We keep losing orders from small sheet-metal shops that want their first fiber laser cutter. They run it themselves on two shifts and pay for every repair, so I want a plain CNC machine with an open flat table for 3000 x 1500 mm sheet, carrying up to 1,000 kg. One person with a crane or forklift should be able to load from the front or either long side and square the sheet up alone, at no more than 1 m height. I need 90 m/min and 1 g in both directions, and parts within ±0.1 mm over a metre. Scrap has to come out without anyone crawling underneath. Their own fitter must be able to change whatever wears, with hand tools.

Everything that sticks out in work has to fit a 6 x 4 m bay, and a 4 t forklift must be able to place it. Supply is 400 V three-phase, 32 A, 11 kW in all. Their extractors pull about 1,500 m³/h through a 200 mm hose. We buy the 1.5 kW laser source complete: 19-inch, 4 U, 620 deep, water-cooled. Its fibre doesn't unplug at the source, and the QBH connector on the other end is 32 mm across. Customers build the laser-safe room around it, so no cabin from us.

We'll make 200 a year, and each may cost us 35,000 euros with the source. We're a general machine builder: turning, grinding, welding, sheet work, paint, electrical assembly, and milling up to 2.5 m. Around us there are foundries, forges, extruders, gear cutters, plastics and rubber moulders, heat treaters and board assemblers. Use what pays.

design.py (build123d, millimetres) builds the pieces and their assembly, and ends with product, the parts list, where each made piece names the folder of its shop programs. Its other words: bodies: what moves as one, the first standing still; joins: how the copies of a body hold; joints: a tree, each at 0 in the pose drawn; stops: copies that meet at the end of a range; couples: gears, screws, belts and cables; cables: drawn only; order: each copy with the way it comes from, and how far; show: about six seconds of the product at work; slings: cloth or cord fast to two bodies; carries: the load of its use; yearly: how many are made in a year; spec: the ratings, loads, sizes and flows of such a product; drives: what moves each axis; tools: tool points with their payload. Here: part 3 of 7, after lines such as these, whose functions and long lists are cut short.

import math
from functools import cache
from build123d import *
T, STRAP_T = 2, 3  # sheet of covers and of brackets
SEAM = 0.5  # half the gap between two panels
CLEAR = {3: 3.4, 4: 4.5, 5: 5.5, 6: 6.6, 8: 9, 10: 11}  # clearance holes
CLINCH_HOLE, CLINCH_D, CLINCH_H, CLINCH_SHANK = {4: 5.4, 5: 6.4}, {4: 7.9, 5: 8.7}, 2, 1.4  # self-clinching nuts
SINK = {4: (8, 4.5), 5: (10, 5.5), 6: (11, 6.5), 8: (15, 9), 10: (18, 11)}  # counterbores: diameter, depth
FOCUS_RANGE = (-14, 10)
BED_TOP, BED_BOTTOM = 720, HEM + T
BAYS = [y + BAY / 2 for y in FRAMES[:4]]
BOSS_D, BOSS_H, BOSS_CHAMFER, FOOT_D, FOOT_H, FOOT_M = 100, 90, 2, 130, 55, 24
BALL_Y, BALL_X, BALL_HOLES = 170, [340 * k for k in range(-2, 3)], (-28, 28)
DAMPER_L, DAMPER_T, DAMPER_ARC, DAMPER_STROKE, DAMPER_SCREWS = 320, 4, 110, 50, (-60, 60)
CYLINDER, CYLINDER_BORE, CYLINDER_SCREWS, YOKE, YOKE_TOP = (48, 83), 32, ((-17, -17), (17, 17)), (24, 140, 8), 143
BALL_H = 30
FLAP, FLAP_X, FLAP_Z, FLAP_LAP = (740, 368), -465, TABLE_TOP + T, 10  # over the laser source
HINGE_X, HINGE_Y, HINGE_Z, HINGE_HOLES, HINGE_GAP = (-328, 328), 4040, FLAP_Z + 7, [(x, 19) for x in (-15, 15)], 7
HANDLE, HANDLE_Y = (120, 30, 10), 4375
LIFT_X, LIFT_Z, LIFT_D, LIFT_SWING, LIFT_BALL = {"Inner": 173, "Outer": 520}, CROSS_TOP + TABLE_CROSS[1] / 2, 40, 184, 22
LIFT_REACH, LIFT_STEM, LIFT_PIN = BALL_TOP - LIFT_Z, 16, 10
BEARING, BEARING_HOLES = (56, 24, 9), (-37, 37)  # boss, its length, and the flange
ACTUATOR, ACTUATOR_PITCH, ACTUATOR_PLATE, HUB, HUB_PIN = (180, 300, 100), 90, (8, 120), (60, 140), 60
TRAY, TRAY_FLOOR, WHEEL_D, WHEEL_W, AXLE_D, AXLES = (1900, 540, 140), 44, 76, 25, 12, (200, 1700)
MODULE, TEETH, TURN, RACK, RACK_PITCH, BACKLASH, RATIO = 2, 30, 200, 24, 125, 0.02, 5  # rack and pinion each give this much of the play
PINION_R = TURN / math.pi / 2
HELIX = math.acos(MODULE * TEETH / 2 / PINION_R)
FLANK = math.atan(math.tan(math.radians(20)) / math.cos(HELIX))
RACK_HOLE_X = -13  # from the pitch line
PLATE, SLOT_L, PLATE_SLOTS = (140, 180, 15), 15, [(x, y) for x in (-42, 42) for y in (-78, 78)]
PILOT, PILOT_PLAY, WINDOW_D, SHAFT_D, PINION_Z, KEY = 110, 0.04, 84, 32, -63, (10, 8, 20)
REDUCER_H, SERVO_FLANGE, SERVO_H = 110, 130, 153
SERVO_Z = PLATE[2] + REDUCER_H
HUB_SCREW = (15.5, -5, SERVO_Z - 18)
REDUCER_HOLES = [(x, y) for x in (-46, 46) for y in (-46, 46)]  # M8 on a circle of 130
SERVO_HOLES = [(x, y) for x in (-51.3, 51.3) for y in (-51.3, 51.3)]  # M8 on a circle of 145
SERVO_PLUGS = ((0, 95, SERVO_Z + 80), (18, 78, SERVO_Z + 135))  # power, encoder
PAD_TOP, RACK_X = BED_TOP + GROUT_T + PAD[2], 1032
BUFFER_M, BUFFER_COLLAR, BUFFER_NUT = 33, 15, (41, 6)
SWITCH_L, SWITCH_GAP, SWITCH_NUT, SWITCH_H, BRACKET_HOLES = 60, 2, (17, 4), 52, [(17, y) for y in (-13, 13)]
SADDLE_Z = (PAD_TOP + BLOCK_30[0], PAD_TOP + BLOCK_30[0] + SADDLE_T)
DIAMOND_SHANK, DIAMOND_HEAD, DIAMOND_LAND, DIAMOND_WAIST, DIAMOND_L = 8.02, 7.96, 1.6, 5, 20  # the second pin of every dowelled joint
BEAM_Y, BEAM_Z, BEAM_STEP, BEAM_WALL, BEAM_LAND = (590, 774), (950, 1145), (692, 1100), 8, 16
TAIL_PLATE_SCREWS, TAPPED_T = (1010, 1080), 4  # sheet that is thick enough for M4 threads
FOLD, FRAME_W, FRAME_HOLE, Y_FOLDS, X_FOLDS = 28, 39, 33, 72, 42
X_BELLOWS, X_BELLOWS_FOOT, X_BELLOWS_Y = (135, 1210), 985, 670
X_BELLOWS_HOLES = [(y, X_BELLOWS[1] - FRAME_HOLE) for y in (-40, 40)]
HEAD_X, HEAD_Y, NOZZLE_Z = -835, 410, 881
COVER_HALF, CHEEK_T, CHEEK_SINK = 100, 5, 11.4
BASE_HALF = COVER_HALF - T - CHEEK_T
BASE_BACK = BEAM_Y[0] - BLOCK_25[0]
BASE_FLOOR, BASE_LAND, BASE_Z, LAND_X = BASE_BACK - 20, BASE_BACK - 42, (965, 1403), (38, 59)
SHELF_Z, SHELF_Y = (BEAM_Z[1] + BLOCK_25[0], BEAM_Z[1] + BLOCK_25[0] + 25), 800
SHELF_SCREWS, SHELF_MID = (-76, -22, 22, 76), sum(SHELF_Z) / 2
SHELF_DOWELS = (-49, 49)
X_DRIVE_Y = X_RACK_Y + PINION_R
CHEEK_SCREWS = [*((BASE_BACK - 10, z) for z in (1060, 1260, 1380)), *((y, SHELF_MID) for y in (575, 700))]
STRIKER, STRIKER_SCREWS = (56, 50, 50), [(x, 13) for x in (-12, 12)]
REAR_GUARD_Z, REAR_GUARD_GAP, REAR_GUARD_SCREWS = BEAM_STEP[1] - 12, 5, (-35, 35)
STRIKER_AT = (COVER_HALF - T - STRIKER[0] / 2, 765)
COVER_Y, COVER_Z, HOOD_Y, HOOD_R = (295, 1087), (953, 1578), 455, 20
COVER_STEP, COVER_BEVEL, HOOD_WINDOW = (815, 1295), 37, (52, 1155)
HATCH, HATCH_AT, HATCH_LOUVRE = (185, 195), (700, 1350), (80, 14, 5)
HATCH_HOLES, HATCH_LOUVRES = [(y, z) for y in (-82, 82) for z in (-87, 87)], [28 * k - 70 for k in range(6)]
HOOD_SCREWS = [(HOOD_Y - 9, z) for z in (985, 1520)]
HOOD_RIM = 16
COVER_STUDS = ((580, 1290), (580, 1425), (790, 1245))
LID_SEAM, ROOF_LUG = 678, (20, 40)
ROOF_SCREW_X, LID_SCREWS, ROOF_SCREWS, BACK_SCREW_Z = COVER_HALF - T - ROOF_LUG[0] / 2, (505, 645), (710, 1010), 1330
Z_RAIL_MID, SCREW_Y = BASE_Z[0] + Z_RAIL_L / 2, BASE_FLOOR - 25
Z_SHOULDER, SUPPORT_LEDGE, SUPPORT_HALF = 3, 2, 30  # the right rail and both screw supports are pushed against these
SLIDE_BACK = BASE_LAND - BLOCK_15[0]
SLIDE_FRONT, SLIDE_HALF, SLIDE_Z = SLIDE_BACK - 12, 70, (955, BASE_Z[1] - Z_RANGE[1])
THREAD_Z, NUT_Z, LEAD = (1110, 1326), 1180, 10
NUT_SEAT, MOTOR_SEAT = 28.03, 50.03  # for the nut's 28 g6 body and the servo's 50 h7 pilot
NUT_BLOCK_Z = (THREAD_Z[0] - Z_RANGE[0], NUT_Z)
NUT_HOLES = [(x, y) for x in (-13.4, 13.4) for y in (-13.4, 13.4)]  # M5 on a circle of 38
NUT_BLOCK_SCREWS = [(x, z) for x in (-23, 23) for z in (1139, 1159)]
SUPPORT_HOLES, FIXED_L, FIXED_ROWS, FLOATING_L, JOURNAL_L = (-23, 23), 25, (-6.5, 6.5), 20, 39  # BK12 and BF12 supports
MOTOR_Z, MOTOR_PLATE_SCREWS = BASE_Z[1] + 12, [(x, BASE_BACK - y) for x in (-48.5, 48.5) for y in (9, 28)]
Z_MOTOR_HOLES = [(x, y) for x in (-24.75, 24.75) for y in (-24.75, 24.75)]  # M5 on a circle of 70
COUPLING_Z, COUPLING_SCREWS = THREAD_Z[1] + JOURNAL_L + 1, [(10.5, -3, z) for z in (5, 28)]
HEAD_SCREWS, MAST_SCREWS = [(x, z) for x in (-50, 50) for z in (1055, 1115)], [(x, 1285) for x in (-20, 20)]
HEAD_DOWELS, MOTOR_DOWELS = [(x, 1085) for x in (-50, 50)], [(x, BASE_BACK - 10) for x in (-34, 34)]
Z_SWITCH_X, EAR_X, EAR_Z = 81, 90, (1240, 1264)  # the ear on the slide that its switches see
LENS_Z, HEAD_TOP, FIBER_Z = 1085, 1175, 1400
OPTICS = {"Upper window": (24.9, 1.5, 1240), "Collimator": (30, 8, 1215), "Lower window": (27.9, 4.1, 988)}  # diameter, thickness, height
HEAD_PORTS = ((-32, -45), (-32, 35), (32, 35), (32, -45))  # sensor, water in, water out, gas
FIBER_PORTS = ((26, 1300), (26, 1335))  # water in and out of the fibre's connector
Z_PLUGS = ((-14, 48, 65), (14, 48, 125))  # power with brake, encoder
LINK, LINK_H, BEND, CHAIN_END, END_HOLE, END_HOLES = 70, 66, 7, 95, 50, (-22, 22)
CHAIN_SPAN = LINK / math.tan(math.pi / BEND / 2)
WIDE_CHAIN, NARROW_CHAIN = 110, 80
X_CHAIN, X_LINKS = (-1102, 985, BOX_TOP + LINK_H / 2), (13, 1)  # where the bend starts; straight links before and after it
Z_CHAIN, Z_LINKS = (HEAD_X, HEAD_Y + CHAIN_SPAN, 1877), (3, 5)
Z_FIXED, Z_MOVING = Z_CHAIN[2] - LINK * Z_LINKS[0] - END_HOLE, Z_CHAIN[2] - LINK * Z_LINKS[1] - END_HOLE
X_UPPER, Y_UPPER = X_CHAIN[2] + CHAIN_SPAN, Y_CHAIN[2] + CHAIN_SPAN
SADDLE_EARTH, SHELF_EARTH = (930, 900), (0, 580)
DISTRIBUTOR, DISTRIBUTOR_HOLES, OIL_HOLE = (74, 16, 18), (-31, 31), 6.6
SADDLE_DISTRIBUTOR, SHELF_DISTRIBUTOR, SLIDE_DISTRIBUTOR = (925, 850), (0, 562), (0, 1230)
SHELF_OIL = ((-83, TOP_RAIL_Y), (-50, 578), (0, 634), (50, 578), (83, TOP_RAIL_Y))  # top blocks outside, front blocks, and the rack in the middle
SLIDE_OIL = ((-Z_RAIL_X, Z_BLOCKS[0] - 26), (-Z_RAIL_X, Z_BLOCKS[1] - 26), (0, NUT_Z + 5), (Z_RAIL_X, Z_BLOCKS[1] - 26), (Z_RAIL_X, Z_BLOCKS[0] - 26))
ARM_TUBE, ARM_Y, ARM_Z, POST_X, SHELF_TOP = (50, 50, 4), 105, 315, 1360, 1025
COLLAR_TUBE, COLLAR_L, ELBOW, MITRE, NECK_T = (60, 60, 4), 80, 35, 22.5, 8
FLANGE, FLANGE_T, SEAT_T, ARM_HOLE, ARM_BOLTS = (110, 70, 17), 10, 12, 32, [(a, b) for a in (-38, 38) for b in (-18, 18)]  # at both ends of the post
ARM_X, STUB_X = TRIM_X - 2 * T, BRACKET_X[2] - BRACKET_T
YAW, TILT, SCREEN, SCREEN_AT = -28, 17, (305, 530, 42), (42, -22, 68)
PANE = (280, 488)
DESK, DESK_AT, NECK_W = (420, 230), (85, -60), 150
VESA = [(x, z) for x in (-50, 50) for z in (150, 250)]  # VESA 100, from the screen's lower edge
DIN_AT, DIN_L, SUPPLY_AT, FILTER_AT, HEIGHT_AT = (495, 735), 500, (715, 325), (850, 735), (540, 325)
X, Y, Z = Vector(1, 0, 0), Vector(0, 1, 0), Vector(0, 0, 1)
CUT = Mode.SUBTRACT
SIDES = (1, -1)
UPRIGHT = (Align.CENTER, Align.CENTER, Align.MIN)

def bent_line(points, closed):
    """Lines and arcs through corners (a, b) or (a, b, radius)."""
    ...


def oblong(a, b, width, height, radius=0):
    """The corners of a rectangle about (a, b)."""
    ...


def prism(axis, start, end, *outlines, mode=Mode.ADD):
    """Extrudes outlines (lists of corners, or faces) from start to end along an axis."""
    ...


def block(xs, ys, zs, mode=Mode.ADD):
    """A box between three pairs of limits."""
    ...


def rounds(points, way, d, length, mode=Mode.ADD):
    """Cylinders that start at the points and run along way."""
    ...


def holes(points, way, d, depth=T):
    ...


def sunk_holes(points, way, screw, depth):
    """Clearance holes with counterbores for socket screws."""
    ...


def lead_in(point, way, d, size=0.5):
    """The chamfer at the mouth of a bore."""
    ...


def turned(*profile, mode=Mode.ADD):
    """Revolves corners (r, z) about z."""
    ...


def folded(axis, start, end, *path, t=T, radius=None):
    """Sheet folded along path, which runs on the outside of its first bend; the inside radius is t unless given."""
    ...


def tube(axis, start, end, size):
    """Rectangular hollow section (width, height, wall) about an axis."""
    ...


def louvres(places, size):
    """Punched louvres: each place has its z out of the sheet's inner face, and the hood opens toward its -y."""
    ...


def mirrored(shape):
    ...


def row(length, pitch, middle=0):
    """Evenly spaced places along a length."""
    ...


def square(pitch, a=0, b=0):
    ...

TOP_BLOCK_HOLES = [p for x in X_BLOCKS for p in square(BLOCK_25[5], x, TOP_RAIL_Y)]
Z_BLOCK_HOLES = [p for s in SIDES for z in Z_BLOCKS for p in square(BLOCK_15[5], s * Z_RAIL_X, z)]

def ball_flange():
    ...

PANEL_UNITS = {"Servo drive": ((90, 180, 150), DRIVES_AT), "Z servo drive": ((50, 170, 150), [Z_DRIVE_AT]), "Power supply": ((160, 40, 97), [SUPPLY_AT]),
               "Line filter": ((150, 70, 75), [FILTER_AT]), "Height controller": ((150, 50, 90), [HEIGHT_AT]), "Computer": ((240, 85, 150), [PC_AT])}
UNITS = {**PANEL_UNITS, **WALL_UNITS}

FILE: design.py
def make_carriage_shelf():
    low, high = SHELF_Z
    with BuildPart() as part:
        block((-BASE_HALF, BASE_HALF), (BASE_BACK, SHELF_Y), SHELF_Z)
        holes([(0, X_DRIVE_Y, high)], -Z, WINDOW_D, high - low)
        holes([(x, y, high) for x, y in SHELF_OIL], -Z, OIL_HOLE, high - low)
        holes([(SHELF_DISTRIBUTOR[0] + x, SHELF_DISTRIBUTOR[1], high) for x in DISTRIBUTOR_HOLES], -Z, 4, 11)
        holes([(x, BASE_BACK, SHELF_MID) for x in SHELF_DOWELS], Y, 8, 12)
        sunk_holes([(x, y, high) for x, y in TOP_BLOCK_HOLES], -Z, 6, high - low)
        sunk_holes([(s * STRIKER_AT[0] + x, STRIKER_AT[1] + y, high) for s in SIDES for x, y in STRIKER_SCREWS], -Z, 8, high - low)
        holes([(*SHELF_EARTH, high)], -Z, 6, high - low)
        holes([(y, X_DRIVE_Y + x, high) for x, y in PLATE_SLOTS], -Z, 8, high - low)
        holes([(x, BASE_BACK, SHELF_MID) for x in SHELF_SCREWS], Y, 8, 20)
        holes([(x, SHELF_Y, SHELF_MID) for x in REAR_GUARD_SCREWS], -Y, 5, 16)
        for s in SIDES:
            holes([(s * BASE_HALF, y, z) for y, z in CHEEK_SCREWS[3:]], -X * s, 5, 16)
    return part.part


def make_rear_guard():
    """Shuts the carriage behind the X pinion, down to the beam."""
    back = SHELF_Y + T
    with BuildPart() as part:
        folded("X", -BASE_HALF, BASE_HALF, (back, SHELF_Z[1]), (back, REAR_GUARD_Z), (BEAM_Y[1] + REAR_GUARD_GAP, REAR_GUARD_Z))
        holes([(x, back, SHELF_MID) for x in REAR_GUARD_SCREWS], -Y, CLEAR[5])
    return part.part


def make_striker():
    """Hangs under the shelf; its front trips an X switch, and its end meets the buffer."""
    with BuildPart() as part:
        Box(*STRIKER, align=(Align.CENTER, Align.CENTER, Align.MAX))
        holes([(x, y, 0) for x, y in STRIKER_SCREWS], -Z, 8, 20)
    return part.part


def make_right_cheek():
    """Ties base and shelf together, and takes a bellows and the cover."""
    out, top, arch, notch = BASE_HALF + CHEEK_T, HATCH_AT[1] + HATCH[1] / 2, X_BELLOWS[1] - FRAME_W, STRIKER_AT[1] - STRIKER[1] / 2 - 2
    with BuildPart() as part:
        prism("X", BASE_HALF, out, [(BASE_FLOOR + 2, X_BELLOWS_FOOT), (565, X_BELLOWS_FOOT), (565, arch, 5), (notch, arch, 3), (notch, SHELF_Z[0] + 1, 2),
                                    (SHELF_Y + 4, SHELF_Z[0] + 1, 5), (SHELF_Y + 4, top, 10), (BASE_FLOOR + 2, top, 10)])
        prism("X", BASE_HALF, out, oblong(*HATCH_AT, HATCH[0] - 45, HATCH[1] - 35, 12), mode=CUT)
        holes([(out, HATCH_AT[0] + y, HATCH_AT[1] + z) for y, z in HATCH_HOLES] + [(out, X_BELLOWS_Y + y, z) for y, z in X_BELLOWS_HOLES], -X, 4, CHEEK_T)
        holes([(out, y, z) for y, z in COVER_STUDS], -X, CLEAR[4], CHEEK_T)
        with Locations(*[Plane((out, y, z), z_dir=X).location for y, z in CHEEK_SCREWS]):
            CounterSinkHole(CLEAR[5] / 2, CHEEK_SINK / 2, counter_sink_angle=90)
    return part.part


def make_left_cheek():
    return mirrored(make_right_cheek())


def make_motor_plate():
    """Centres the Z servo by its 50 pilot, and stops the slide at the top."""
    low = BASE_Z[1]
    with BuildPart() as part:
        prism("Z", low, MOTOR_Z, oblong(0, (SLIDE_FRONT + 2 + BASE_BACK) / 2, 2 * LAND_X[1], BASE_BACK - SLIDE_FRONT - 2, 5))
        holes([(0, SCREW_Y, low)], Z, MOTOR_SEAT, MOTOR_Z - low)
        lead_in((0, SCREW_Y, MOTOR_Z), -Z, MOTOR_SEAT)
        holes([(x, SCREW_Y + y, low) for x, y in Z_MOTOR_HOLES], Z, 5, MOTOR_Z - low)
        holes([(x, y, low) for x, y in MOTOR_PLATE_SCREWS], Z, CLEAR[6], MOTOR_Z - low)
        holes([(x, y, low) for x, y in MOTOR_DOWELS], Z, 8, MOTOR_Z - low)
    return part.part


def make_head_slide():
    thick, corners = SLIDE_BACK - SLIDE_FRONT, oblong(0, sum(SLIDE_Z) / 2, 2 * SLIDE_HALF, SLIDE_Z[1] - SLIDE_Z[0], 6)
    ear = [(SLIDE_HALF, EAR_Z[0], 11), (EAR_X, EAR_Z[0], 3), (EAR_X, EAR_Z[1], 3), (SLIDE_HALF, EAR_Z[1], 11)]
    with BuildPart() as part:
        prism("Y", SLIDE_FRONT, SLIDE_BACK, corners[:2] + ear + corners[2:])
        sunk_holes([(x, SLIDE_FRONT, z) for x, z in Z_BLOCK_HOLES], Y, 4, thick)
        sunk_holes([(x, SLIDE_FRONT, z) for x, z in NUT_BLOCK_SCREWS], Y, 5, thick)
        holes([(x, SLIDE_FRONT, z) for x, z in HEAD_SCREWS], Y, 6, thick)
        holes([(x, SLIDE_FRONT, z) for x, z in MAST_SCREWS], Y, 5, thick)
        holes([(x, SLIDE_FRONT, z) for x, z in HEAD_DOWELS], Y, 8, thick)
        holes([(x, SLIDE_FRONT, z) for x, z in SLIDE_OIL], Y, OIL_HOLE, thick)
        holes([(SLIDE_DISTRIBUTOR[0] + x, SLIDE_FRONT, SLIDE_DISTRIBUTOR[1]) for x in DISTRIBUTOR_HOLES], Y, 4, thick)
    return part.part


def make_nut_block():
    low, high = NUT_BLOCK_Z
    with BuildPart() as part:
        block((-31, 31), (SLIDE_BACK, BASE_FLOOR - 3), NUT_BLOCK_Z)
        holes([(0, SCREW_Y, low)], Z, NUT_SEAT, high - low)
        lead_in((0, SCREW_Y, high), -Z, NUT_SEAT)
        holes([(x, SCREW_Y + y, high) for x, y in NUT_HOLES], -Z, 5, 16)
        holes([(x, SLIDE_BACK, z) for x, z in NUT_BLOCK_SCREWS], Y, 5, 16)
    return part.part


def make_chain_mast():
    face = HEAD_Y + LINK_H / 2
    with BuildPart() as part:
        folded("X", -36, 36, (SLIDE_FRONT, MAST_SCREWS[0][1] - 20), (SLIDE_FRONT, 1390), (face + STRAP_T, 1425), (face + STRAP_T, Z_MOVING + 20), t=STRAP_T)
        holes([(x, SLIDE_FRONT, z) for x, z in MAST_SCREWS], -Y, CLEAR[5], STRAP_T)
        holes([(x, face, Z_MOVING) for x in END_HOLES], Y, CLINCH_HOLE[5], STRAP_T)
    return part.part


# ---------------------------------------------------------------- Head cover
def make_right_cover_side(chain=False):
    (low, top), back, (step_y, step_z) = COVER_Z, COVER_Y[1], COVER_STEP
    front, notch_y, notch_z = HOOD_Y + SEAM, BASE_FLOOR + 2, X_BELLOWS[1] + 3
    with BuildPart() as part:
        prism("X", COVER_HALF - T, COVER_HALF, [(front, low), (notch_y, low, 8), (notch_y, notch_z, 3), (step_y, notch_z), (step_y, step_z, 3), (back, step_z), (back, top - COVER_BEVEL, 2 * T), (back - COVER_BEVEL, top, 2 * T), (front, top)])
        prism("X", COVER_HALF - T, COVER_HALF, oblong(*HATCH_AT, HATCH[0] - 45, HATCH[1] - 35, 12), mode=CUT)
        holes([(COVER_HALF, HATCH_AT[0] + y, HATCH_AT[1] + z) for y, z in HATCH_HOLES], -X, CLEAR[4])
        holes([(COVER_HALF, y, z) for y, z in COVER_STUDS], -X, 4)
        if chain:  # a notch, into which the lines are laid from behind
            prism("X", COVER_HALF - T, COVER_HALF, oblong(back, X_UPPER - 4, 2 * (back - X_CHAIN[1]) + WIDE_CHAIN - 10, LINK_H - 2, 3), mode=CUT)
    return part.part


def make_left_cover_side():
    return mirrored(make_right_cover_side(True))


def make_cover_roof():
    """Roof and back in one; the notch for the Z chain is open to the front."""
    top, back = COVER_Z[1], COVER_Y[1]
    with BuildPart() as part:
        folded("X", T + SEAM - COVER_HALF, COVER_HALF - T - SEAM, (LID_SEAM + 2 * SEAM, top), (back - COVER_BEVEL, top), (back, top - COVER_BEVEL), (back, COVER_STEP[1]))
        prism("Z", top - T, top, oblong(0, LID_SEAM, NARROW_CHAIN + 6, 2 * (Z_CHAIN[1] + LINK_H / 2 + STRAP_T - LID_SEAM), 3), mode=CUT)
        holes([(s * ROOF_SCREW_X, y, top) for s in SIDES for y in ROOF_SCREWS], -Z, CLEAR[4])
        holes([(s * ROOF_SCREW_X, back, BACK_SCREW_Z) for s in SIDES], -Y, CLEAR[4])
    return part.part


def make_roof_lid():
    """Comes off alone, over the Z servo."""
    top = COVER_Z[1]
    with BuildPart() as part:
        block((T + SEAM - COVER_HALF, COVER_HALF - T - SEAM), (HOOD_Y + SEAM, LID_SEAM), (top - T, top))
        holes([(s * ROOF_SCREW_X, y, top) for s in SIDES for y in LID_SCREWS], -Z, CLEAR[4])
    return part.part


def make_roof_lug():
    """Welded to a cover side, for a screw of roof or lid"""
    with BuildPart() as part:
        prism("Z", -TAPPED_T, 0, oblong(0, 0, *ROOF_LUG))
        holes([(0, 0, 0)], -Z, 4, TAPPED_T)
    return part.part


def make_chain_lug():
    """Welded into an opening of the head cover, for a chain's end piece."""
    with BuildPart() as part:
        prism("Z", 0, STRAP_T, oblong(27, 0, 90, 72, 4))
        holes([(0, y, 0) for y in END_HOLES], Z, CLINCH_HOLE[5], STRAP_T)
    return part.part


def make_hood_strip():
    """Backs the seam between cover and hood"""
    with BuildPart() as part:
        block((-TAPPED_T / 2, TAPPED_T / 2), (HOOD_Y - 18, HOOD_Y + 22), (COVER_Z[0] + 10, COVER_Z[1] - 20))
        holes([(-TAPPED_T / 2, y, z) for y, z in HOOD_SCREWS], X, 4, TAPPED_T)
    return part.part


def make_hood():
    (low, top), front, (half, high) = COVER_Z, COVER_Y[0], HOOD_WINDOW
    with BuildPart() as part:
        folded("Z", low, top - T, (-COVER_HALF, HOOD_Y), (-COVER_HALF, front), (COVER_HALF, front), (COVER_HALF, HOOD_Y), radius=HOOD_R - T)
        prism("Y", front, front + T, [(-half, low), (half, low), (half, high, 10), (-half, high, 10)], mode=CUT)
        for s in SIDES:
            holes([(s * COVER_HALF, y, z) for y, z in HOOD_SCREWS], -X * s, CLEAR[4])
    return part.part


def make_hood_top():
    gap, front = NARROW_CHAIN / 2 + 6, HEAD_Y - LINK_H / 2 - 8
    with BuildPart() as part:
        prism("Z", COVER_Z[1] - T, COVER_Z[1], [(-COVER_HALF, HOOD_Y), (-COVER_HALF, COVER_Y[0], HOOD_R), (COVER_HALF, COVER_Y[0], HOOD_R), (COVER_HALF, HOOD_Y), (gap, HOOD_Y), (gap, front, 5), (-gap, front, 5), (-gap, HOOD_Y)])
    return part.part


def make_hood_rim():
    with BuildPart() as part:
        block((-HOOD_RIM / 2, HOOD_RIM / 2), (COVER_Y[0] + HOOD_R, HOOD_Y), (COVER_Z[0], COVER_Z[0] + T))
    return part.part


def make_hatch(vented=True):
    with BuildPart() as part:
        Box(*HATCH, T, align=UPRIGHT)
        holes([(x, y, 0) for x, y in HATCH_HOLES], Z, CLEAR[4])
        if vented:
            louvres([Pos(0, y) for y in HATCH_LOUVRES], HATCH_LOUVRE)
    return part.part


# ---------------------------------------------------------------- Console
def make_console_stub():
    """Welded through two front brackets"""
    with BuildPart() as part:
        tube("X", STUB_X, ARM_X - SEAT_T, ARM_TUBE)
    return part.part


def console_plate(outline, thickness, d, play=0):
    prism("Z", 0, thickness, outline)
    holes([(x, y, 0) for x, y in ARM_BOLTS], Z, d, thickness)
    holes([(0, 0, 0)], Z, ARM_HOLE + play, thickness)


def make_stub_flange():
    with BuildPart() as part:
        console_plate(oblong(0, 0, *FLANGE), SEAT_T, 10)
    return part.part


def mitred_tube(axis, length, start, end):
    """Console tube along x or z from 0; start and end are the angles of its cuts, by which it grows toward the outside of the elbow."""
    half = ARM_TUBE[0] / 2
    tube(axis, -half, length + half, ARM_TUBE)
    first, last = (half * math.tan(math.radians(angle)) for angle in (start, end))
    outline = [(-first, half), (length + last, half), (length - last, -half), (first, -half)]
    prism("Y", -half, half, [(along, -out) if axis == "X" else (out, along) for along, out in outline], mode=Mode.INTERSECT)


ARM_L, ELBOW_L, POST_L = POST_X - ELBOW - ARM_X - FLANGE_T, ELBOW * math.sqrt(2), SHELF_TOP - STRAP_T - SEAT_T - FLANGE_T - ARM_Z - ELBOW
COLLAR_Z = ARM_Z + ELBOW + ARM_TUBE[0] / 2 * math.tan(math.radians(MITRE)) - (COLLAR_TUBE[0] - ARM_TUBE[0]) / 2 + COLLAR_TUBE[2]  # it slips over the post, and stands on the elbow


def make_console_arm():
    with BuildPart() as part:
        mitred_tube("X", ARM_L, 0, MITRE)
    return part.part


def make_console_elbow():
    with BuildPart() as part:
        mitred_tube("X", ELBOW_L, MITRE, MITRE)
    return part.part


def make_console_post():
    with BuildPart() as part:
        mitred_tube("Z", POST_L, MITRE, 0)
    return part.part


def make_console_collar():
    with BuildPart() as part:
        tube("Z", 0, COLLAR_L, COLLAR_TUBE)
    return part.part


def make_arm_flange():
    with BuildPart() as part:
        console_plate(oblong(0, 0, *FLANGE), FLANGE_T, CLEAR[10], 2)
    return part.part


def make_desk_plate():
    """Under the desk; the neck stands on it"""
    with BuildPart() as part:
        console_plate(oblong(SCREEN_AT[0], -20, 210, 130, 8), SEAT_T, 10)
    return part.part


SCREEN_PLACE = Pos(SCREEN_AT) * Rot(-TILT, 0, 0)  # the middle of the screen's lower front edge, from the top of the desk above the post
NECK_Y = (SCREEN_PLACE * Pos(0, SCREEN[2], 0)).position.Y


def make_console_desk():
    (width, depth), (x, y) = DESK, DESK_AT
    with BuildPart() as part:
        folded("X", x - width / 2, x + width / 2, (y - depth / 2, -22), (y - depth / 2, 0), (y + depth / 2, 0), (y + depth / 2, -22), t=STRAP_T)
        prism("Z", -STRAP_T, 0, oblong(SCREEN_AT[0], NECK_Y + NECK_T / 2, NECK_W + 2, NECK_T + 2), mode=CUT)
        prism("Z", -STRAP_T, 0, oblong(0, 2, ARM_HOLE + 8, ARM_HOLE + 12, 5), mode=CUT)
    return part.part


def make_console_neck():
    x, (_, y0, z0), (_, y1, z1) = SCREEN_AT[0], *(tuple((SCREEN_PLACE * Pos(0, SCREEN[2], z)).position) for z in (0, VESA[1][1] + 20))
    with BuildPart() as part:
        folded("X", x - NECK_W / 2, x + NECK_W / 2, (y0, -STRAP_T), (y0, z0), (y1, z1), t=NECK_T)
        holes([(SCREEN_PLACE * Pos(a, SCREEN[2], z)).position for a, z in VESA], Plane(SCREEN_PLACE).y_dir, CLEAR[4], NECK_T)
    return part.part


# ---------------------------------------------------------------- Standard parts
def hexagon(flats):
    return [(flats / math.sqrt(3) * math.cos(math.pi * k / 3), flats / math.sqrt(3) * math.sin(math.pi * k / 3)) for k in range(6)]


@cache
def make_screw(standard, d, length):
    """ISO 4762 cap, ISO 7380 button, ISO 4026 set and ISO 10642 countersunk socket screws."""
    shank = [(0, -length), (d / 2 - 0.5, -length), (d / 2, 0.5 - length)]
    with BuildPart() as part:
        if standard == "ISO4762":
            r, top, key = {3: 2.75, 4: 3.5, 5: 4.25, 6: 5, 8: 6.5, 10: 8}[d], d, {3: 2.5, 4: 3, 5: 4, 6: 5, 8: 6, 10: 8}[d]
            turned(*shank, (d / 2, 0), (r, 0), (r, top - 0.5), (r - 0.5, top), (0, top))
        elif standard == "ISO7380":
            r, top, key = 0.95 * d, 0.55 * d, {3: 2, 4: 2.5, 5: 3}[d]
            turned(*shank, (d / 2, 0), (r, 0), (r, 0.1 * d), (0.75 * r, 0.4 * d), (0.45 * r, top), (0, top))
        elif standard == "ISO4026":
            top, key = 0, d / 2
            turned(*shank, (d / 2, 0), (0, 0))
        else:
            top, key = 0, 3
            turned(*shank, (d / 2, -0.62 * d), (1.12 * d, 0), (0, 0))
        prism("Z", top - 0.4 * d, top, hexagon(key), mode=CUT)
    return part.part


def make_nut(d, flats, height):
    with BuildPart() as part:
        prism("Z", 0, height, hexagon(flats))
        holes([(0, 0, 0)], Z, d, height)
    return part.part


def make_clinch_nut(d):
    shank, body = CLINCH_HOLE[d] / 2, CLINCH_D[d] / 2
    with BuildPart() as part:
        turned((d / 2, -CLINCH_SHANK), (shank, -CLINCH_SHANK), (shank, 0), (body, 0), (body, CLINCH_H), (d / 2, CLINCH_H))
    return part.part


def make_clinch_stud(length):
    """Its head is pressed flush into the sheet."""
    with BuildPart() as part:
        turned((0, -length), (1.5, -length), (2, 0.5 - length), (2, 0), (0, 0))
    return part.part


def make_ring(bore, outside, height):
    with BuildPart() as part:
        turned(*oblong((bore + outside) / 4, height / 2, (outside - bore) / 2, height))
    return part.part


def make_dowel(d=8, length=20):
    with BuildPart() as part:
        Cylinder(d / 2, length, align=UPRIGHT)
        chamfer(part.edges().filter_by(GeomType.CIRCLE), d / 10)
    return part.part


def make_diamond_pin():
    """Its shank is pressed in so that x points at the round dowel; the head then bears only across that line"""
    shank, head, middle, lead = DIAMOND_SHANK / 2, DIAMOND_HEAD / 2, DIAMOND_L / 2, 0.8
    relief = [(DIAMOND_LAND / 2, shank), (DIAMOND_WAIST / 2, 0), (DIAMOND_LAND / 2, -shank), (DIAMOND_SHANK, -shank), (DIAMOND_SHANK, shank)]
    with BuildPart() as part:
        turned((0, 0), (shank - lead, 0), (shank, lead), (shank, middle), (head, middle), (head, DIAMOND_L - lead), (head - lead, DIAMOND_L), (0, DIAMOND_L))
        prism("Z", middle, DIAMOND_L, *[[(s * x, y) for x, y in relief] for s in SIDES], mode=CUT)
    return part.part


def make_standoff():
    with BuildPart() as part:
        rounds([(0, 0, 0)], -Z, CLINCH_HOLE[4], T + 10)
        holes([(0, 0, -T - 10)], Z, 3, 7)
    return part.part


def make_foot():
    with BuildPart() as part:
        turned((0, 0), (FOOT_D / 2, 0), (FOOT_D / 2, FOOT_H - 15, 6), (25, FOOT_H), (FOOT_M / 2, FOOT_H), (FOOT_M / 2, BED_BOTTOM - 20), (0, BED_BOTTOM - 20))
    return part.part


def make_ball_support():
    with BuildPart() as part:
        prism("Z", 0, T, ball_flange())
        turned((0, 0), (21, 0), (21, 13, 4), (13, 22), (0, 22))
        with Locations((0, 0, BALL_H - 12.7)):
            Sphere(12.7)
        holes([(x, 0, 0) for x in BALL_HOLES], Z, CLEAR[5])
    return part.part


def make_lift_ball():
    """A ball transfer on a threaded stem, from the shaft's axis; its cone lifts an edge that arrives at slat height"""
    with BuildPart() as part:
        turned((0, -LIFT_D / 2 - 2), (LIFT_STEM / 2, -LIFT_D / 2 - 2), (LIFT_STEM / 2, LIFT_REACH - 40), (18, LIFT_REACH - 40), (18, LIFT_REACH - 12), (9, LIFT_REACH - 6), (0, LIFT_REACH - 6))
        with Locations((0, 0, LIFT_REACH - LIFT_BALL / 2)):
            Sphere(LIFT_BALL / 2)
    return part.part

def make_flange_bearing():
    boss, length, flange = BEARING
    with BuildPart() as part:
        prism("Z", 0, flange, [(-60, 0, 11), (0, -33, 26), (60, 0, 11), (0, 33, 26)])
        rounds([(0, 0, 0)], Z, boss, length)
        holes([(0, 0, 0)], Z, LIFT_D + 0.15, length)
        holes([(x, 0, 0) for x in BEARING_HOLES], Z, CLEAR[8], flange)
    return part.part


def stop_sector(radius, width, angle, mode=Mode.ADD):
    revolve(Plane.XZ * Face(bent_line(oblong((HUB[0] / 2 - 1 + radius) / 2, 0, radius - HUB[0] / 2 + 1, width), True)), Axis.Z, angle, mode=mode)


def make_lift_actuator():
    """Two racks between four pistons turn a hollow hub, whose lug runs from stop to stop"""
    height, length, depth = ACTUATOR
    with BuildPart() as part:
        prism("Z", -depth / 2, depth / 2, oblong(0, 0, height, 130, 8))
        prism("Y", -length / 2, length / 2, *[oblong(s * (height / 2 - 39), 0, 76, 76, 10) for s in SIDES])
        holes([(0, 0, -depth / 2)], Z, HUB[0] + 0.1, depth)
        stop_sector(44, 31, LIFT_SWING + 20, CUT)
        holes([(x, y, -depth / 2) for x, y in square(ACTUATOR_PITCH)], Z, CLEAR[8], depth)
    return part.part


def make_lift_hub():
    d, length = HUB
    with BuildPart() as part:
        rounds([(0, 0, -length / 2)], Z, d, length)
        stop_sector(43, 30, 20)
        holes([(0, 0, -length / 2)], Z, LIFT_D + 0.06, length)
        holes([(-d / 2, 0, s * HUB_PIN) for s in SIDES], X, LIFT_PIN, d)
    return part.part


def cylinder_rod(play=0):
    """The rod's flats keep the damper square."""
    return oblong(0, 0, 12 + play, 10 + play, 3)


def make_damper_cylinder():
    """A compact cylinder with its port below"""
    width, height = CYLINDER
    with BuildPart() as part:
        prism("Z", 0, height, oblong(0, 0, width, width, 4))
        holes([(0, 0, 10)], Z, CYLINDER_BORE, DAMPER_STROKE + 10)
        prism("Z", 10, height, cylinder_rod(0.2), mode=CUT)
        holes([(x, y, 0) for x, y in CYLINDER_SCREWS], Z, 6, 12)
    return part.part


def make_damper_piston():
    with BuildPart() as part:
        rounds([(0, 0, 10 + DAMPER_STROKE)], Z, CYLINDER_BORE - 0.2, 10)
        prism("Z", 20 + DAMPER_STROKE, YOKE_TOP, cylinder_rod())
        prism("Z", YOKE_TOP - YOKE[2], YOKE_TOP, oblong(0, 0, *YOKE[:2], 4))
        holes([(0, y, YOKE_TOP) for y in DAMPER_SCREWS], -Z, CLEAR[5], YOKE[2])
    return part.part


def make_hinge_leaf():
    """The fixed half of a friction hinge, about its pin."""
    drop = HINGE_Z - FLAP_Z
    with BuildPart() as part:
        block((-25, 25), (-28, -HINGE_GAP), (-drop, 2 * T - drop))
        for s in SIDES:
            rounds([(s * 12, 0, 0)], X * s, 10, 13)
            block((s * 12, s * 25), (-HINGE_GAP, 0), (-drop, 2 * T - drop))
        rounds([(-12, 0, 0)], X, 5, 24)
        holes([(x, -y, -drop) for x, y in HINGE_HOLES], Z, CLEAR[4], 2 * T)
    return part.part


def make_hinge_knuckle():
    seat = FLAP_Z + T - HINGE_Z
    with BuildPart() as part:
        block((-25, 25), (HINGE_GAP, 28), (seat, seat + T))
        block((-11.8, 11.8), (0, HINGE_GAP), (seat, seat + T))
        rounds([(-11.8, 0, 0)], X, 10.4, 23.6)
        holes([(-11.8, 0, 0)], X, 5.04, 23.6)
        holes([(x, y, seat) for x, y in HINGE_HOLES], Z, CLEAR[4])
    return part.part


def make_flap_handle():
    span, height, d = HANDLE
    with BuildPart() as part:
        path = Plane.XZ * bent_line([(-span / 2, 0), (-span / 2, height, 14), (span / 2, height, 14), (span / 2, 0)], False)
        sweep(Face(Wire.make_circle(d / 2, Plane((-span / 2, 0, 0)))), path)
        holes([(s * span / 2, 0, 0) for s in SIDES], Z, 5, 12)
    return part.part


def make_oil_distributor():
    with BuildPart() as part:
        Box(*DISTRIBUTOR, align=UPRIGHT)
        holes([(x, 0, 0) for x in DISTRIBUTOR_HOLES], Z, CLEAR[4], DISTRIBUTOR[2])
    return part.part


def make_grommet(width, height, radius, wall=T, rim=2.5):
    """Lines an opening in a sheet that lies below z = 0."""
    with BuildPart() as part:
        prism("Z", -wall, 0, oblong(0, 0, width, height, radius))
        for z in (0, -wall - 1.5):
            prism("Z", z, z + 1.5, oblong(0, 0, width + 3, height + 3, radius + 1.5))
        prism("Z", -wall - 1.5, 1.5, oblong(0, 0, width - 2 * rim, height - 2 * rim, radius - rim), mode=CUT)
    return part.part


def make_edge_guard(width, depth, radius):
    """Grips the edge of a notch whose mouth lies on y = 0."""
    with BuildPart() as part:
        add(make_grommet(width, 2 * depth, radius))
        split(bisect_by=Plane.ZX)
    return part.part


def make_earth_lug():
    with BuildPart() as part:
        prism("Z", 0, 1, oblong(6, 0, 24, 12, 6))
        block((12, 24), (-3, 3), (0, 6))
        holes([(0, 0, 0)], Z, 6.4, 1)
    return part.part


def make_wheel():
    with BuildPart() as part:
        turned((AXLE_D / 2 + 0.15, 0), (WHEEL_D / 2, 0, 4), (WHEEL_D / 2, WHEEL_W, 4), (AXLE_D / 2 + 0.15, WHEEL_W))
    return part.part


def make_buffer(body, stroke):
    """A hydraulic shock absorber with its rod out; the stop's face is z = 0."""
    top, end = BUFFER_COLLAR + stroke, BUFFER_COLLAR - body
    with BuildPart() as part:
        turned((0, end), (BUFFER_M / 2, end), (BUFFER_M / 2, BUFFER_COLLAR - 10), (5, BUFFER_COLLAR - 10), (5, top - 10), (12.5, top - 10), (12.5, top, 2), (0, top))
    return part.part


def make_barrel_switch():
    """Its nose is at z = 0."""
    with BuildPart() as part:
        rounds([(0, 0, 0)], -Z, 12, SWITCH_L)
    return part.part


# ---------------------------------------------------------------- Guides and drives
def rail_outline(rail, play=0):
    w, h, n = rail[0] / 2 + play, rail[1], rail[2] / 2 + play
    half = [(w, -play), (w, 0.45 * h), (n, 0.58 * h), (n, 0.68 * h), (w, 0.8 * h), (w, 0.95 * h + play), (w - 0.05 * h, h + play)]
    return half + [(-y, z) for y, z in half[::-1]]


def make_rail(rail, length):
    _, height, _, pitch, screw, head, sink = rail
    with BuildPart() as part:
        prism("X", -length / 2, length / 2, rail_outline(rail))
        with Locations(*[(x, 0, height) for x in row(length, pitch)]):
            CounterBoreHole(CLEAR[screw] / 2, head / 2, sink, height)
    return part.part


def make_block(rail, sizes):
    top, gap, width, length, steel, pitch, thread, deep = sizes
    with BuildPart() as part:
        block((-steel / 2, steel / 2), (-width / 2, width / 2), (gap, top))
        block((-length / 2, length / 2), (1 - width / 2, width / 2 - 1), (gap, top - 2))
        prism("X", -length / 2, length / 2, rail_outline(rail, 0.1), mode=CUT)
        holes([(x, y, top) for x, y in square(pitch)], -Z, thread, deep)
    return part.part


def make_rack(length):
    """Runs along y with its pitch plane at x = 0; a tooth space lies at y = 0, halfway up."""
    pitch, lean = TURN / TEETH, RACK * math.tan(HELIX)
    tip, root = (pitch / 4 + BACKLASH / 2 + x * math.tan(FLANK) for x in (MODULE, -1.25 * MODULE))
    count = int(length / 2 / pitch) + 3
    teeth = [(x, pitch * k + y - lean / 2) for k in range(-count, count + 1) for x, y in ((MODULE, -tip), (-1.25 * MODULE, -root), (-1.25 * MODULE, root), (MODULE, tip))]
    with BuildPart() as part:
        outline = Face(Wire.make_polygon([(MODULE - RACK, teeth[0][1]), *teeth, (MODULE - RACK, teeth[-1][1])]))
        extrude(outline, amount=math.hypot(RACK, lean), dir=Vector(0, lean, RACK).normalized())
        block((-RACK, RACK), (-length / 2, length / 2), (-1, RACK + 1), Mode.INTERSECT)
        with Locations(*[(RACK_HOLE_X, y, RACK) for y in row(length, RACK_PITCH)]):
            CounterBoreHole(CLEAR[6] / 2, SINK[6][0] / 2, 7, RACK)
    return part.part


def make_pinion():
    base, involute = PINION_R * math.cos(FLANK), lambda a: math.tan(a) - a
    radii = [base + 0.01, PINION_R - 1, PINION_R, PINION_R + 1, PINION_R + MODULE]
    half = [math.pi / TEETH / 2 - BACKLASH / 2 / PINION_R + involute(FLANK) - involute(math.acos(base / r)) for r in radii]
    flank = [(PINION_R - 1.25 * MODULE, half[0]), *zip(radii, half)]
    twist = RACK * math.tan(HELIX) / PINION_R
    lead = (PINION_Z + SADDLE_Z[1] - PAD_TOP - RACK / 2) / RACK * -twist  # a tooth points to -x level with the rack's middle
    tooth = [(r, -a) for r, a in flank] + flank[::-1]
    points = [(r * math.cos(b := math.pi + lead + a + 2 * math.pi * k / TEETH), r * math.sin(b), PINION_Z) for k in range(TEETH) for r, a in tooth]
    with BuildPart() as part:
        add(Solid.extrude_linear_with_rotation(Face(Wire.make_polygon(points)), (0, 0, PINION_Z), (0, 0, RACK), -math.degrees(twist)))
        holes([(0, 0, PINION_Z)], Z, SHAFT_D + 0.02, RACK)
        block((0, SHAFT_D / 2 + 3.3), (-KEY[0] / 2, KEY[0] / 2), (PINION_Z, PINION_Z + RACK), CUT)
    return part.part


KEY_AT = (SHAFT_D / 2 - 5, 0, PINION_Z + RACK / 2)


def key_outline():
    return oblong(0, 0, KEY[0], KEY[2], KEY[0] / 2)


def make_key():
    with BuildPart() as part:
        prism("X", 0, KEY[1], key_outline())
    return part.part


def make_reducer_housing():
    """115 output flange with a 110 pilot; the adapter takes a 130 servo."""
    seat = PLATE[2]
    with BuildPart() as part:
        rounds([(0, 0, seat - 8)], Z, PILOT, REDUCER_H - 20)
        prism("Z", seat, seat + 12, oblong(0, 0, 115, 115, 8))
        prism("Z", SERVO_Z - 30, SERVO_Z, oblong(0, 0, SERVO_FLANGE, SERVO_FLANGE, 8))
        turned((0, 0), (20.1, 0), (20.1, 40), (44, 40), (44, 78), (22.6, 78), (22.6, SERVO_Z - 7), (PILOT / 2 + 0.02, SERVO_Z - 7), (PILOT / 2 + 0.02, SERVO_Z), (0, SERVO_Z), mode=CUT)
        holes([(x, y, seat) for x, y in REDUCER_HOLES], Z, 8, 12)
        holes([HUB_SCREW], -Y, 11, SERVO_FLANGE)
        holes([(x, y, SERVO_Z) for x, y in SERVO_HOLES], -Z, 8, 18)
    return part.part


def make_reducer_output():
    """Keyed shaft, carrier and three planets."""
    with BuildPart() as part:
        turned((0, PINION_Z + 1), (SHAFT_D / 2, PINION_Z + 1), (SHAFT_D / 2, PINION_Z + RACK), (20, PINION_Z + RACK), (20, 40.1), (42, 40.1), (42, 52), (0, 52))
        rounds([(27.4 * math.cos(a := 2 * math.pi * k / 3), 27.4 * math.sin(a), 52) for k in range(3)], Z, 32.6, 24)
        add(Pos(KEY_AT) * make_key(), mode=CUT)
        holes([(0, 0, PINION_Z)], Z, 10, 26)
    return part.part


def slit(seat, d, height):
    """Slits a hub on its +x side, with the holes for a screw across the slit whose head bears at seat."""
    block((0, 30), (-0.5, 0.5), (seat[2] - height / 2, seat[2] + height / 2), CUT)
    holes([seat], -Y, 1.5 * d + 1.3, 30)
    holes([seat], Y, CLEAR[d], -seat[1])
    holes([seat], Y, d, 30)


def make_reducer_input():
    """Sun gear and the hub that clamps the servo's shaft."""
    with BuildPart() as part:
        turned((0, 52.2), (10.9, 52.2), (10.9, 78), (22.5, 78), (22.5, SERVO_Z - 9), (11, SERVO_Z - 9), (11, SERVO_Z - 42), (0, SERVO_Z - 42))
        slit(HUB_SCREW, 5, 20)
    return part.part


def servo_case(flange, pilot, corners, screw, length, plate, shaft, plugs):
    """Flange on z = 0 with its pilot below, a case with relieved corners, the encoder cap and two plugs."""
    h, c = flange / 2, corners[-1][0] - 1.15 * screw
    quarter = [(h, -c), (h, c), (c, c), (c, h)][1:]
    case = [(x * math.cos(a) - y * math.sin(a), x * math.sin(a) + y * math.cos(a)) for a in (k * math.pi / 2 for k in range(4)) for x, y in quarter]
    rounds([(0, 0, 0)], -Z, pilot, 0.05 * pilot)
    prism("Z", 0, plate, oblong(0, 0, flange, flange, screw))
    prism("Z", plate, 0.76 * length, case)
    rounds([(0, 0, 0.76 * length)], Z, 0.82 * flange, 0.24 * length)
    for x, y, z in plugs:
        rounds([(x, y, z)], -Y, min(0.2 * flange, 24), y)
    holes([(x, y, 0) for x, y in corners], Z, CLEAR[screw], plate)
    holes([(0, 0, plate + 6)], Z, 0.82 * flange, 0.62 * length - plate - 6)
    holes([(0, 0, -10)], Z, shaft + 0.1, 0.9 * length + 10)


def make_servo_case():
    with BuildPart() as part:
        servo_case(SERVO_FLANGE, PILOT, SERVO_HOLES, 8, SERVO_H, 12, 22, [(x, y, z - SERVO_Z) for x, y, z in SERVO_PLUGS])
    return part.part


def make_z_servo_case():
    with BuildPart() as part:
        servo_case(60, 50, Z_MOTOR_HOLES, 5, 150, 7, 14, Z_PLUGS)
        holes([(0, 0, 97)], Z, 44, 16)  # room for the brake
    return part.part


def make_rotor(shaft, reach, d, low, high, end):
    with BuildPart() as part:
        turned((0, -reach), (shaft / 2, -reach), (shaft / 2, low), (d / 2, low), (d / 2, high), (shaft / 2, high), (shaft / 2, end), (0, end))
    return part.part


def make_ball_screw():
    low, high = THREAD_Z
    with BuildPart() as part:
        turned((0, low - 14), (5, low - 14), (5, low), (8, low), (8, high), (6, high), (6, high + JOURNAL_L), (5, high + JOURNAL_L), (5, high + JOURNAL_L + 15), (0, high + JOURNAL_L + 15))
    return part.part


def make_ball_nut():
    with BuildPart() as part:
        rounds([(0, 0, NUT_Z)], Z, 48, 10)
        block((-24, 24), (-20, 20), (NUT_Z, NUT_Z + 10), Mode.INTERSECT)
        rounds([(0, 0, NUT_Z)], -Z, 28, 47)
        holes([(0, 0, NUT_Z + 10)], -Z, 16.2, 57)
        holes([(x, y, NUT_Z) for x, y in (*NUT_HOLES, (-19, 0), (19, 0))], Z, CLEAR[5], 10)
    return part.part


def make_screw_support(bearing, width, length, rows):
    """A block with 25 centre height; the bearing's outer ring sits between two lips."""
    with BuildPart() as part:
        block((-SUPPORT_HALF, SUPPORT_HALF), (-18, BASE_FLOOR - SCREW_Y), (-length / 2, length / 2))
        holes([(0, 0, -length / 2)], Z, bearing - 5, length)
        holes([(0, 0, -width / 2)], Z, bearing, width)
        sunk_holes([(x, -18, z) for x in SUPPORT_HOLES for z in rows], Y, 6, 43)
    return part.part


def make_coupling():
    with BuildPart() as part:
        turned((5, 0), (15, 0), (15, 10), (12, 11), (12, 22), (15, 23), (15, 33), (7, 33), (7, 16), (5, 16))
        for seat in COUPLING_SCREWS:
            slit(seat, 3, 12)
    return part.part


# ---------------------------------------------------------------- Cutting head
def make_head_body():
    back = SLIDE_FRONT - HEAD_Y
    with BuildPart() as part:
        turned((0, NOZZLE_Z + 34), (25, NOZZLE_Z + 34), (25, NOZZLE_Z + 54), (0, NOZZLE_Z + 54))
        prism("Z", NOZZLE_Z + 54, 1020, oblong(0, 0, 70, 84, 6))
        prism("Z", 1020, HEAD_TOP, oblong(0, -5, 84, 106, 5))
        block((-59, 59), (back - 10, back), (1040, 1130))
        block((-28, 28), (-46, -40), (975, 1005))  # drawer of the lower window
        prism("Y", -58, -52, oblong(0, 1090, 24, 14, 7), mode=CUT)  # the focus scale's window
        holes([(s * 31, -58, z) for s in SIDES for z in (1040, 1125)], Y, 6, 2)  # sunk screws of the front cover
        turned((0, HEAD_TOP), (27, HEAD_TOP), (27, 1250), (22, 1254), (22, NOZZLE_Z + 405), (0, NOZZLE_Z + 405))
        rounds([(x, y, HEAD_TOP) for x, y in HEAD_PORTS], Z, 13, 20)
        holes([(0, 0, NOZZLE_Z)], Z, 22, 405)
        holes([(0, 0, NOZZLE_Z + 405)], -Z, 26, 30)
        holes([(0, 0, LENS_Z + FOCUS_RANGE[0])], Z, 50, 30 + FOCUS_RANGE[1] - FOCUS_RANGE[0])
        for d, thick, z in OPTICS.values():
            holes([(0, 0, z)], Z, d, thick)
        holes([(x, back, z) for x, z in HEAD_SCREWS], -Y, CLEAR[6], 10)
        holes([(x, back, z) for x, z in HEAD_DOWELS], -Y, 8.02, 10)
    return part.part


def make_lens_cell():
    with BuildPart() as part:
        turned((0, LENS_Z + 10), (13, LENS_Z + 12), (13, LENS_Z), (24.95, LENS_Z), (24.95, LENS_Z + 30), (13, LENS_Z + 30), (13, LENS_Z + 18), (0, LENS_Z + 20))
    return part.part


def make_glass(name):
    d, height, _ = OPTICS[name]
    with BuildPart() as part:
        Cylinder(d / 2, height, align=UPRIGHT)
    return part.part


def make_nozzle():
    with BuildPart() as part:
        turned((0.75, 0), (2, 0), (14, 11), (14, 16), (6, 16), (6, 11))
    return part.part


def make_ceramic_ring():
    """Insulates the nozzle, which is the height sensor's electrode, from the body."""
    with BuildPart() as part:
        turned((6, 16), (14, 16), (14, 27), (17, 27), (17, 34), (11, 34))
    return part.part


def make_nozzle_nut():
    """Ring nut round the ceramic ring."""
    with BuildPart() as part:
        turned((14.2, 21), (19, 21), (22, 24), (22, 34), (17.2, 34), (17.2, 27), (14.2, 27))
        holes([(22.5 * math.cos(a := math.pi * k / 6), 22.5 * math.sin(a), 25) for k in range(12)], Z, 4, 9)
    return part.part


def make_fiber_connector():
    top = NOZZLE_Z + 405
    with BuildPart() as part:
        turned((0, top - 30), (13, top - 30), (13, top), (16, top), (16, top + 60), (8, top + 75), (8, FIBER_Z), (0, FIBER_Z))
        rounds([(x, 0, z) for x, z in FIBER_PORTS], -X, 11, 12)
    return part.part


# ---------------------------------------------------------------- Bellows and cable chains
def make_bellows(size, foot, length, folds, frame_holes):
    """A pleated U along z between two end frames."""
    half, top = size
    pitch = (length - 2 * T - 0.4) / folds
    skin, depth = max(1, 8 / pitch), math.sqrt(FOLD ** 2 - pitch ** 2 / 4)

    def section(z, out, side, roof):
        corners = [(half - out, foot), (half - out, top - out), (out - half, top - out), (out - half, foot), (side - half, foot), (side - half, top - roof), (half - side, top - roof), (half - side, foot)]
        return Wire.make_polygon([(x, y, z) for x, y in corners])

    pleats = [section(T + 0.2 + pitch * k / 2, (deep := (depth - skin) * (k % 2)), deep + skin, deep + skin) for k in range(2 * folds + 1)]
    frames = [section(z, 0, FOLD, FRAME_W) for z in (0, T, length - T, length)]
    with BuildPart() as part:
        add(Solid.make_loft(frames[:2] + pleats + frames[2:], ruled=True))
        for z in (-1, length - T - 1):  # slots that drop over the screws
            prism("Z", z, z + T + 2, *[oblong(x, y - 5, CLEAR[4], CLEAR[4] + 10, 2) for x, y in frame_holes], mode=CUT)
    return part.part


def chain_pins(links):
    """A chain comes along x to the origin, turns up and goes back."""
    before, after = links
    radius, middle = LINK / 2 / math.sin(math.pi / BEND / 2), CHAIN_SPAN / 2
    bend = [(-LINK / 2 + radius * math.sin(a := math.pi * (k + 0.5) / BEND), middle - radius * math.cos(a)) for k in range(BEND)]
    return [(-LINK * k, 0) for k in range(before, 0, -1)] + bend + [(-LINK * k, CHAIN_SPAN) for k in range(1, after + 1)]


def make_chain(links, width):
    pins, r = chain_pins(links), LINK_H / 2
    with BuildPart() as part:
        spans = [(Vector(*a), Vector(*b)) for a, b in zip(pins, pins[1:])]
        strip = lambda a, b, start, end, low, high: [tuple(a + (b - a) * (s / LINK) + Z.cross(b - a) * (h / LINK))[:2] for s, h in ((start, low), (end, low), (end, high), (start, high))]
        for s in SIDES:
            near, far = sorted((s * (width / 2 - 8), s * (width / 2 - 2)))
            prism("Y", near, far, *[strip(a, b, 0, LINK, 3 - r, r - 3) for a, b in spans], *[oblong(x - CHAIN_END / 2, z, CHAIN_END, LINK_H) for x, z in (pins[0], pins[-1])])
            rounds([(x, s * (width / 2 - 8), z) for x, z in pins], Y * s, LINK_H - 1, 8)
        bars = [(a, b, edge) for a, b in spans for edge in ((2 - r, 8 - r), (r - 8, r - 2))]
        prism("Y", 7 - width / 2, width / 2 - 7, *[strip(a, b, 23, 47, *edge) for a, b, edge in bars])
        for s in SIDES:  # two slots in each bar
            prism("Y", s * width / 6 - 4, s * width / 6 + 4, *[strip(a, b, 29, 41, low - 1, high + 1) for a, b, (low, high) in bars], mode=CUT)
        for x, z in (pins[0], pins[-1]):
            block((x - CHAIN_END, x - 30), (7 - width / 2, width / 2 - 7), (z - r, z - r + 4))
            holes([(x - END_HOLE, y, z - r) for y in END_HOLES], Z, CLEAR[5], 4)
            holes([(x - CHAIN_END + 25, -width / 2, z + dz) for dz in (-14, 14)], Y, 6.5, width)
    return part.part


def make_chain_pins(links, width):
    with BuildPart() as part:
        for s in SIDES:
            rounds([(x, s * width / 2, z) for x, z in chain_pins(links)], Y * s, 24, 1)
    return part.part


# ---------------------------------------------------------------- Electrics
def make_screen_housing():
    width, height, depth = SCREEN
    with BuildPart() as part:
        prism("Y", 0, depth, oblong(0, height / 2, width, height, 14))
        prism("Y", 0, 5, oblong(0, height / 2, width - 12, height - 12, 9), mode=CUT)
        holes([(x, depth, z) for x, z in VESA], -Y, 4, 10)
    return part.part


def make_screen_bezel():
    """Holds the pane in a groove, with 1.5 of room all round."""
    with BuildPart() as part:
        prism("Y", 0, 5, oblong(0, SCREEN[1] / 2, SCREEN[0] - 12, SCREEN[1] - 12, 9))
        prism("Y", 0, 5, oblong(0, SCREEN[1] / 2, PANE[0] - 12, PANE[1] - 12), mode=CUT)
        prism("Y", 1, 4, oblong(0, SCREEN[1] / 2, PANE[0] + 3, PANE[1] + 3), mode=CUT)
    return part.part


def make_display():
    with BuildPart() as part:
        prism("Y", 1, 4, oblong(0, SCREEN[1] / 2, *PANE))
    return part.part


def make_keyboard():
    with BuildPart() as part:
        prism("Z", 0, 9, oblong(0, 0, 285, 115, 6))
        prism("Z", 9, 12, *[oblong(x, y, 16, 16) for x in row(280, 19) for y in row(105, 19)])
    return part.part


def make_mouse():
    with BuildPart() as part:
        prism("Z", 0, 30, oblong(0, 0, 60, 105, 28))
        fillet(part.edges().group_by(Axis.Z)[-1], 22)
    return part.part


def make_stop_button():
    with BuildPart() as part:
        turned((0, 0), (14, 0), (14, 10), (20, 10), (20, 22, 8), (0, 24))
    return part.part


def make_screen_control(height, key=False):
    """A 22 mm lamp or key switch"""
    with BuildPart() as part:
        turned((0, 0), (14, 0), (14, 3), (11, 3), (11, height, 2), (0, height))
        if key:
            prism("Z", height, height + 16, oblong(0, 0, 18, 3, 1))
    return part.part


VALVES = (-70, -30)  # oxygen, nitrogen


def make_unit(name):
    """A unit on the mounting plate or the wall (y = 0), with an ear above and below"""
    width, depth, height = UNITS[name][0]
    with BuildPart() as part:
        block((-width / 2, width / 2), (0, depth - 10), (-height / 2, height / 2))
        block((-12, 12), (0, T), (-height / 2 - 14, height / 2 + 14))
        if name == "Gas valve block":  # two solenoid valves and the proportional valve
            rounds([(x, 30, height / 2) for x in VALVES], Z, 28, 45)
            block((30, 90), (6, 56), (height / 2, height / 2 + 70))
        elif name == "Lubricator":
            rounds([(35, 60, height / 2)], Z, 44, 30)
        elif name == "Air valve island":  # one valve for the lifts, and one for each damper
            for k in range(1 + len(BAYS)):
                block((22 * k - 53, 22 * k - 35), (depth - 10, depth + 5), (height / 4, height / 2))
        elif name in PANEL_UNITS:  # cooling ribs
            prism("Z", -height / 2, height / 2, *[oblong(-width / 2, y, 8, 4) for y in row(depth - 10, 12, depth / 2 - 5)], mode=CUT)
        block((6 - width / 2, width / 2 - 6), (depth - 10, depth), (-height / 4, height / 4))  # terminals
        holes([(0, 0, s * (height / 2 + 7)) for s in SIDES], Y, CLEAR[4])
    return part.part


# On the DIN rail: width, depth, height and place along the rail
MODULES = {"Breaker": ((53, 72, 84), (-204, -150)), "Small breaker": ((36, 72, 84), (-104, -67)), "Contactor": ((65, 95, 84), (-15,)), "Safety relay": ((45, 110, 100), (42,)),
           "Terminal strip": ((100, 45, 56), (116,)), "Fuse terminals": ((60, 60, 70), (198,))}


def make_din_rail():
    with BuildPart() as part:
        half = [(0, 13.5), (6.5, 13.5), (6.5, 17.5), (7.5, 17.5), (7.5, 12.5), (1, 12.5)]
        prism("X", -DIN_L / 2, DIN_L / 2, half + [(y, -z) for y, z in half[::-1]])
        holes([(s * (DIN_L / 2 - 12), 0, 0) for s in SIDES], Y, CLEAR[4], 1)
    return part.part


def make_module(name):
    width, depth, height = MODULES[name][0]
    with BuildPart() as part:
        half = [(4, 18), (4, height / 2), (0.7 * depth, height / 2), (0.7 * depth, 22), (depth, 22)]
        clip = [(7.5, 17.5), (6.5, 17.5), (6.5, 16.9)]
        prism("X", -width / 2, width / 2, clip + half + [(y, -z) for y, z in (clip + half)[::-1]])
    return part.part
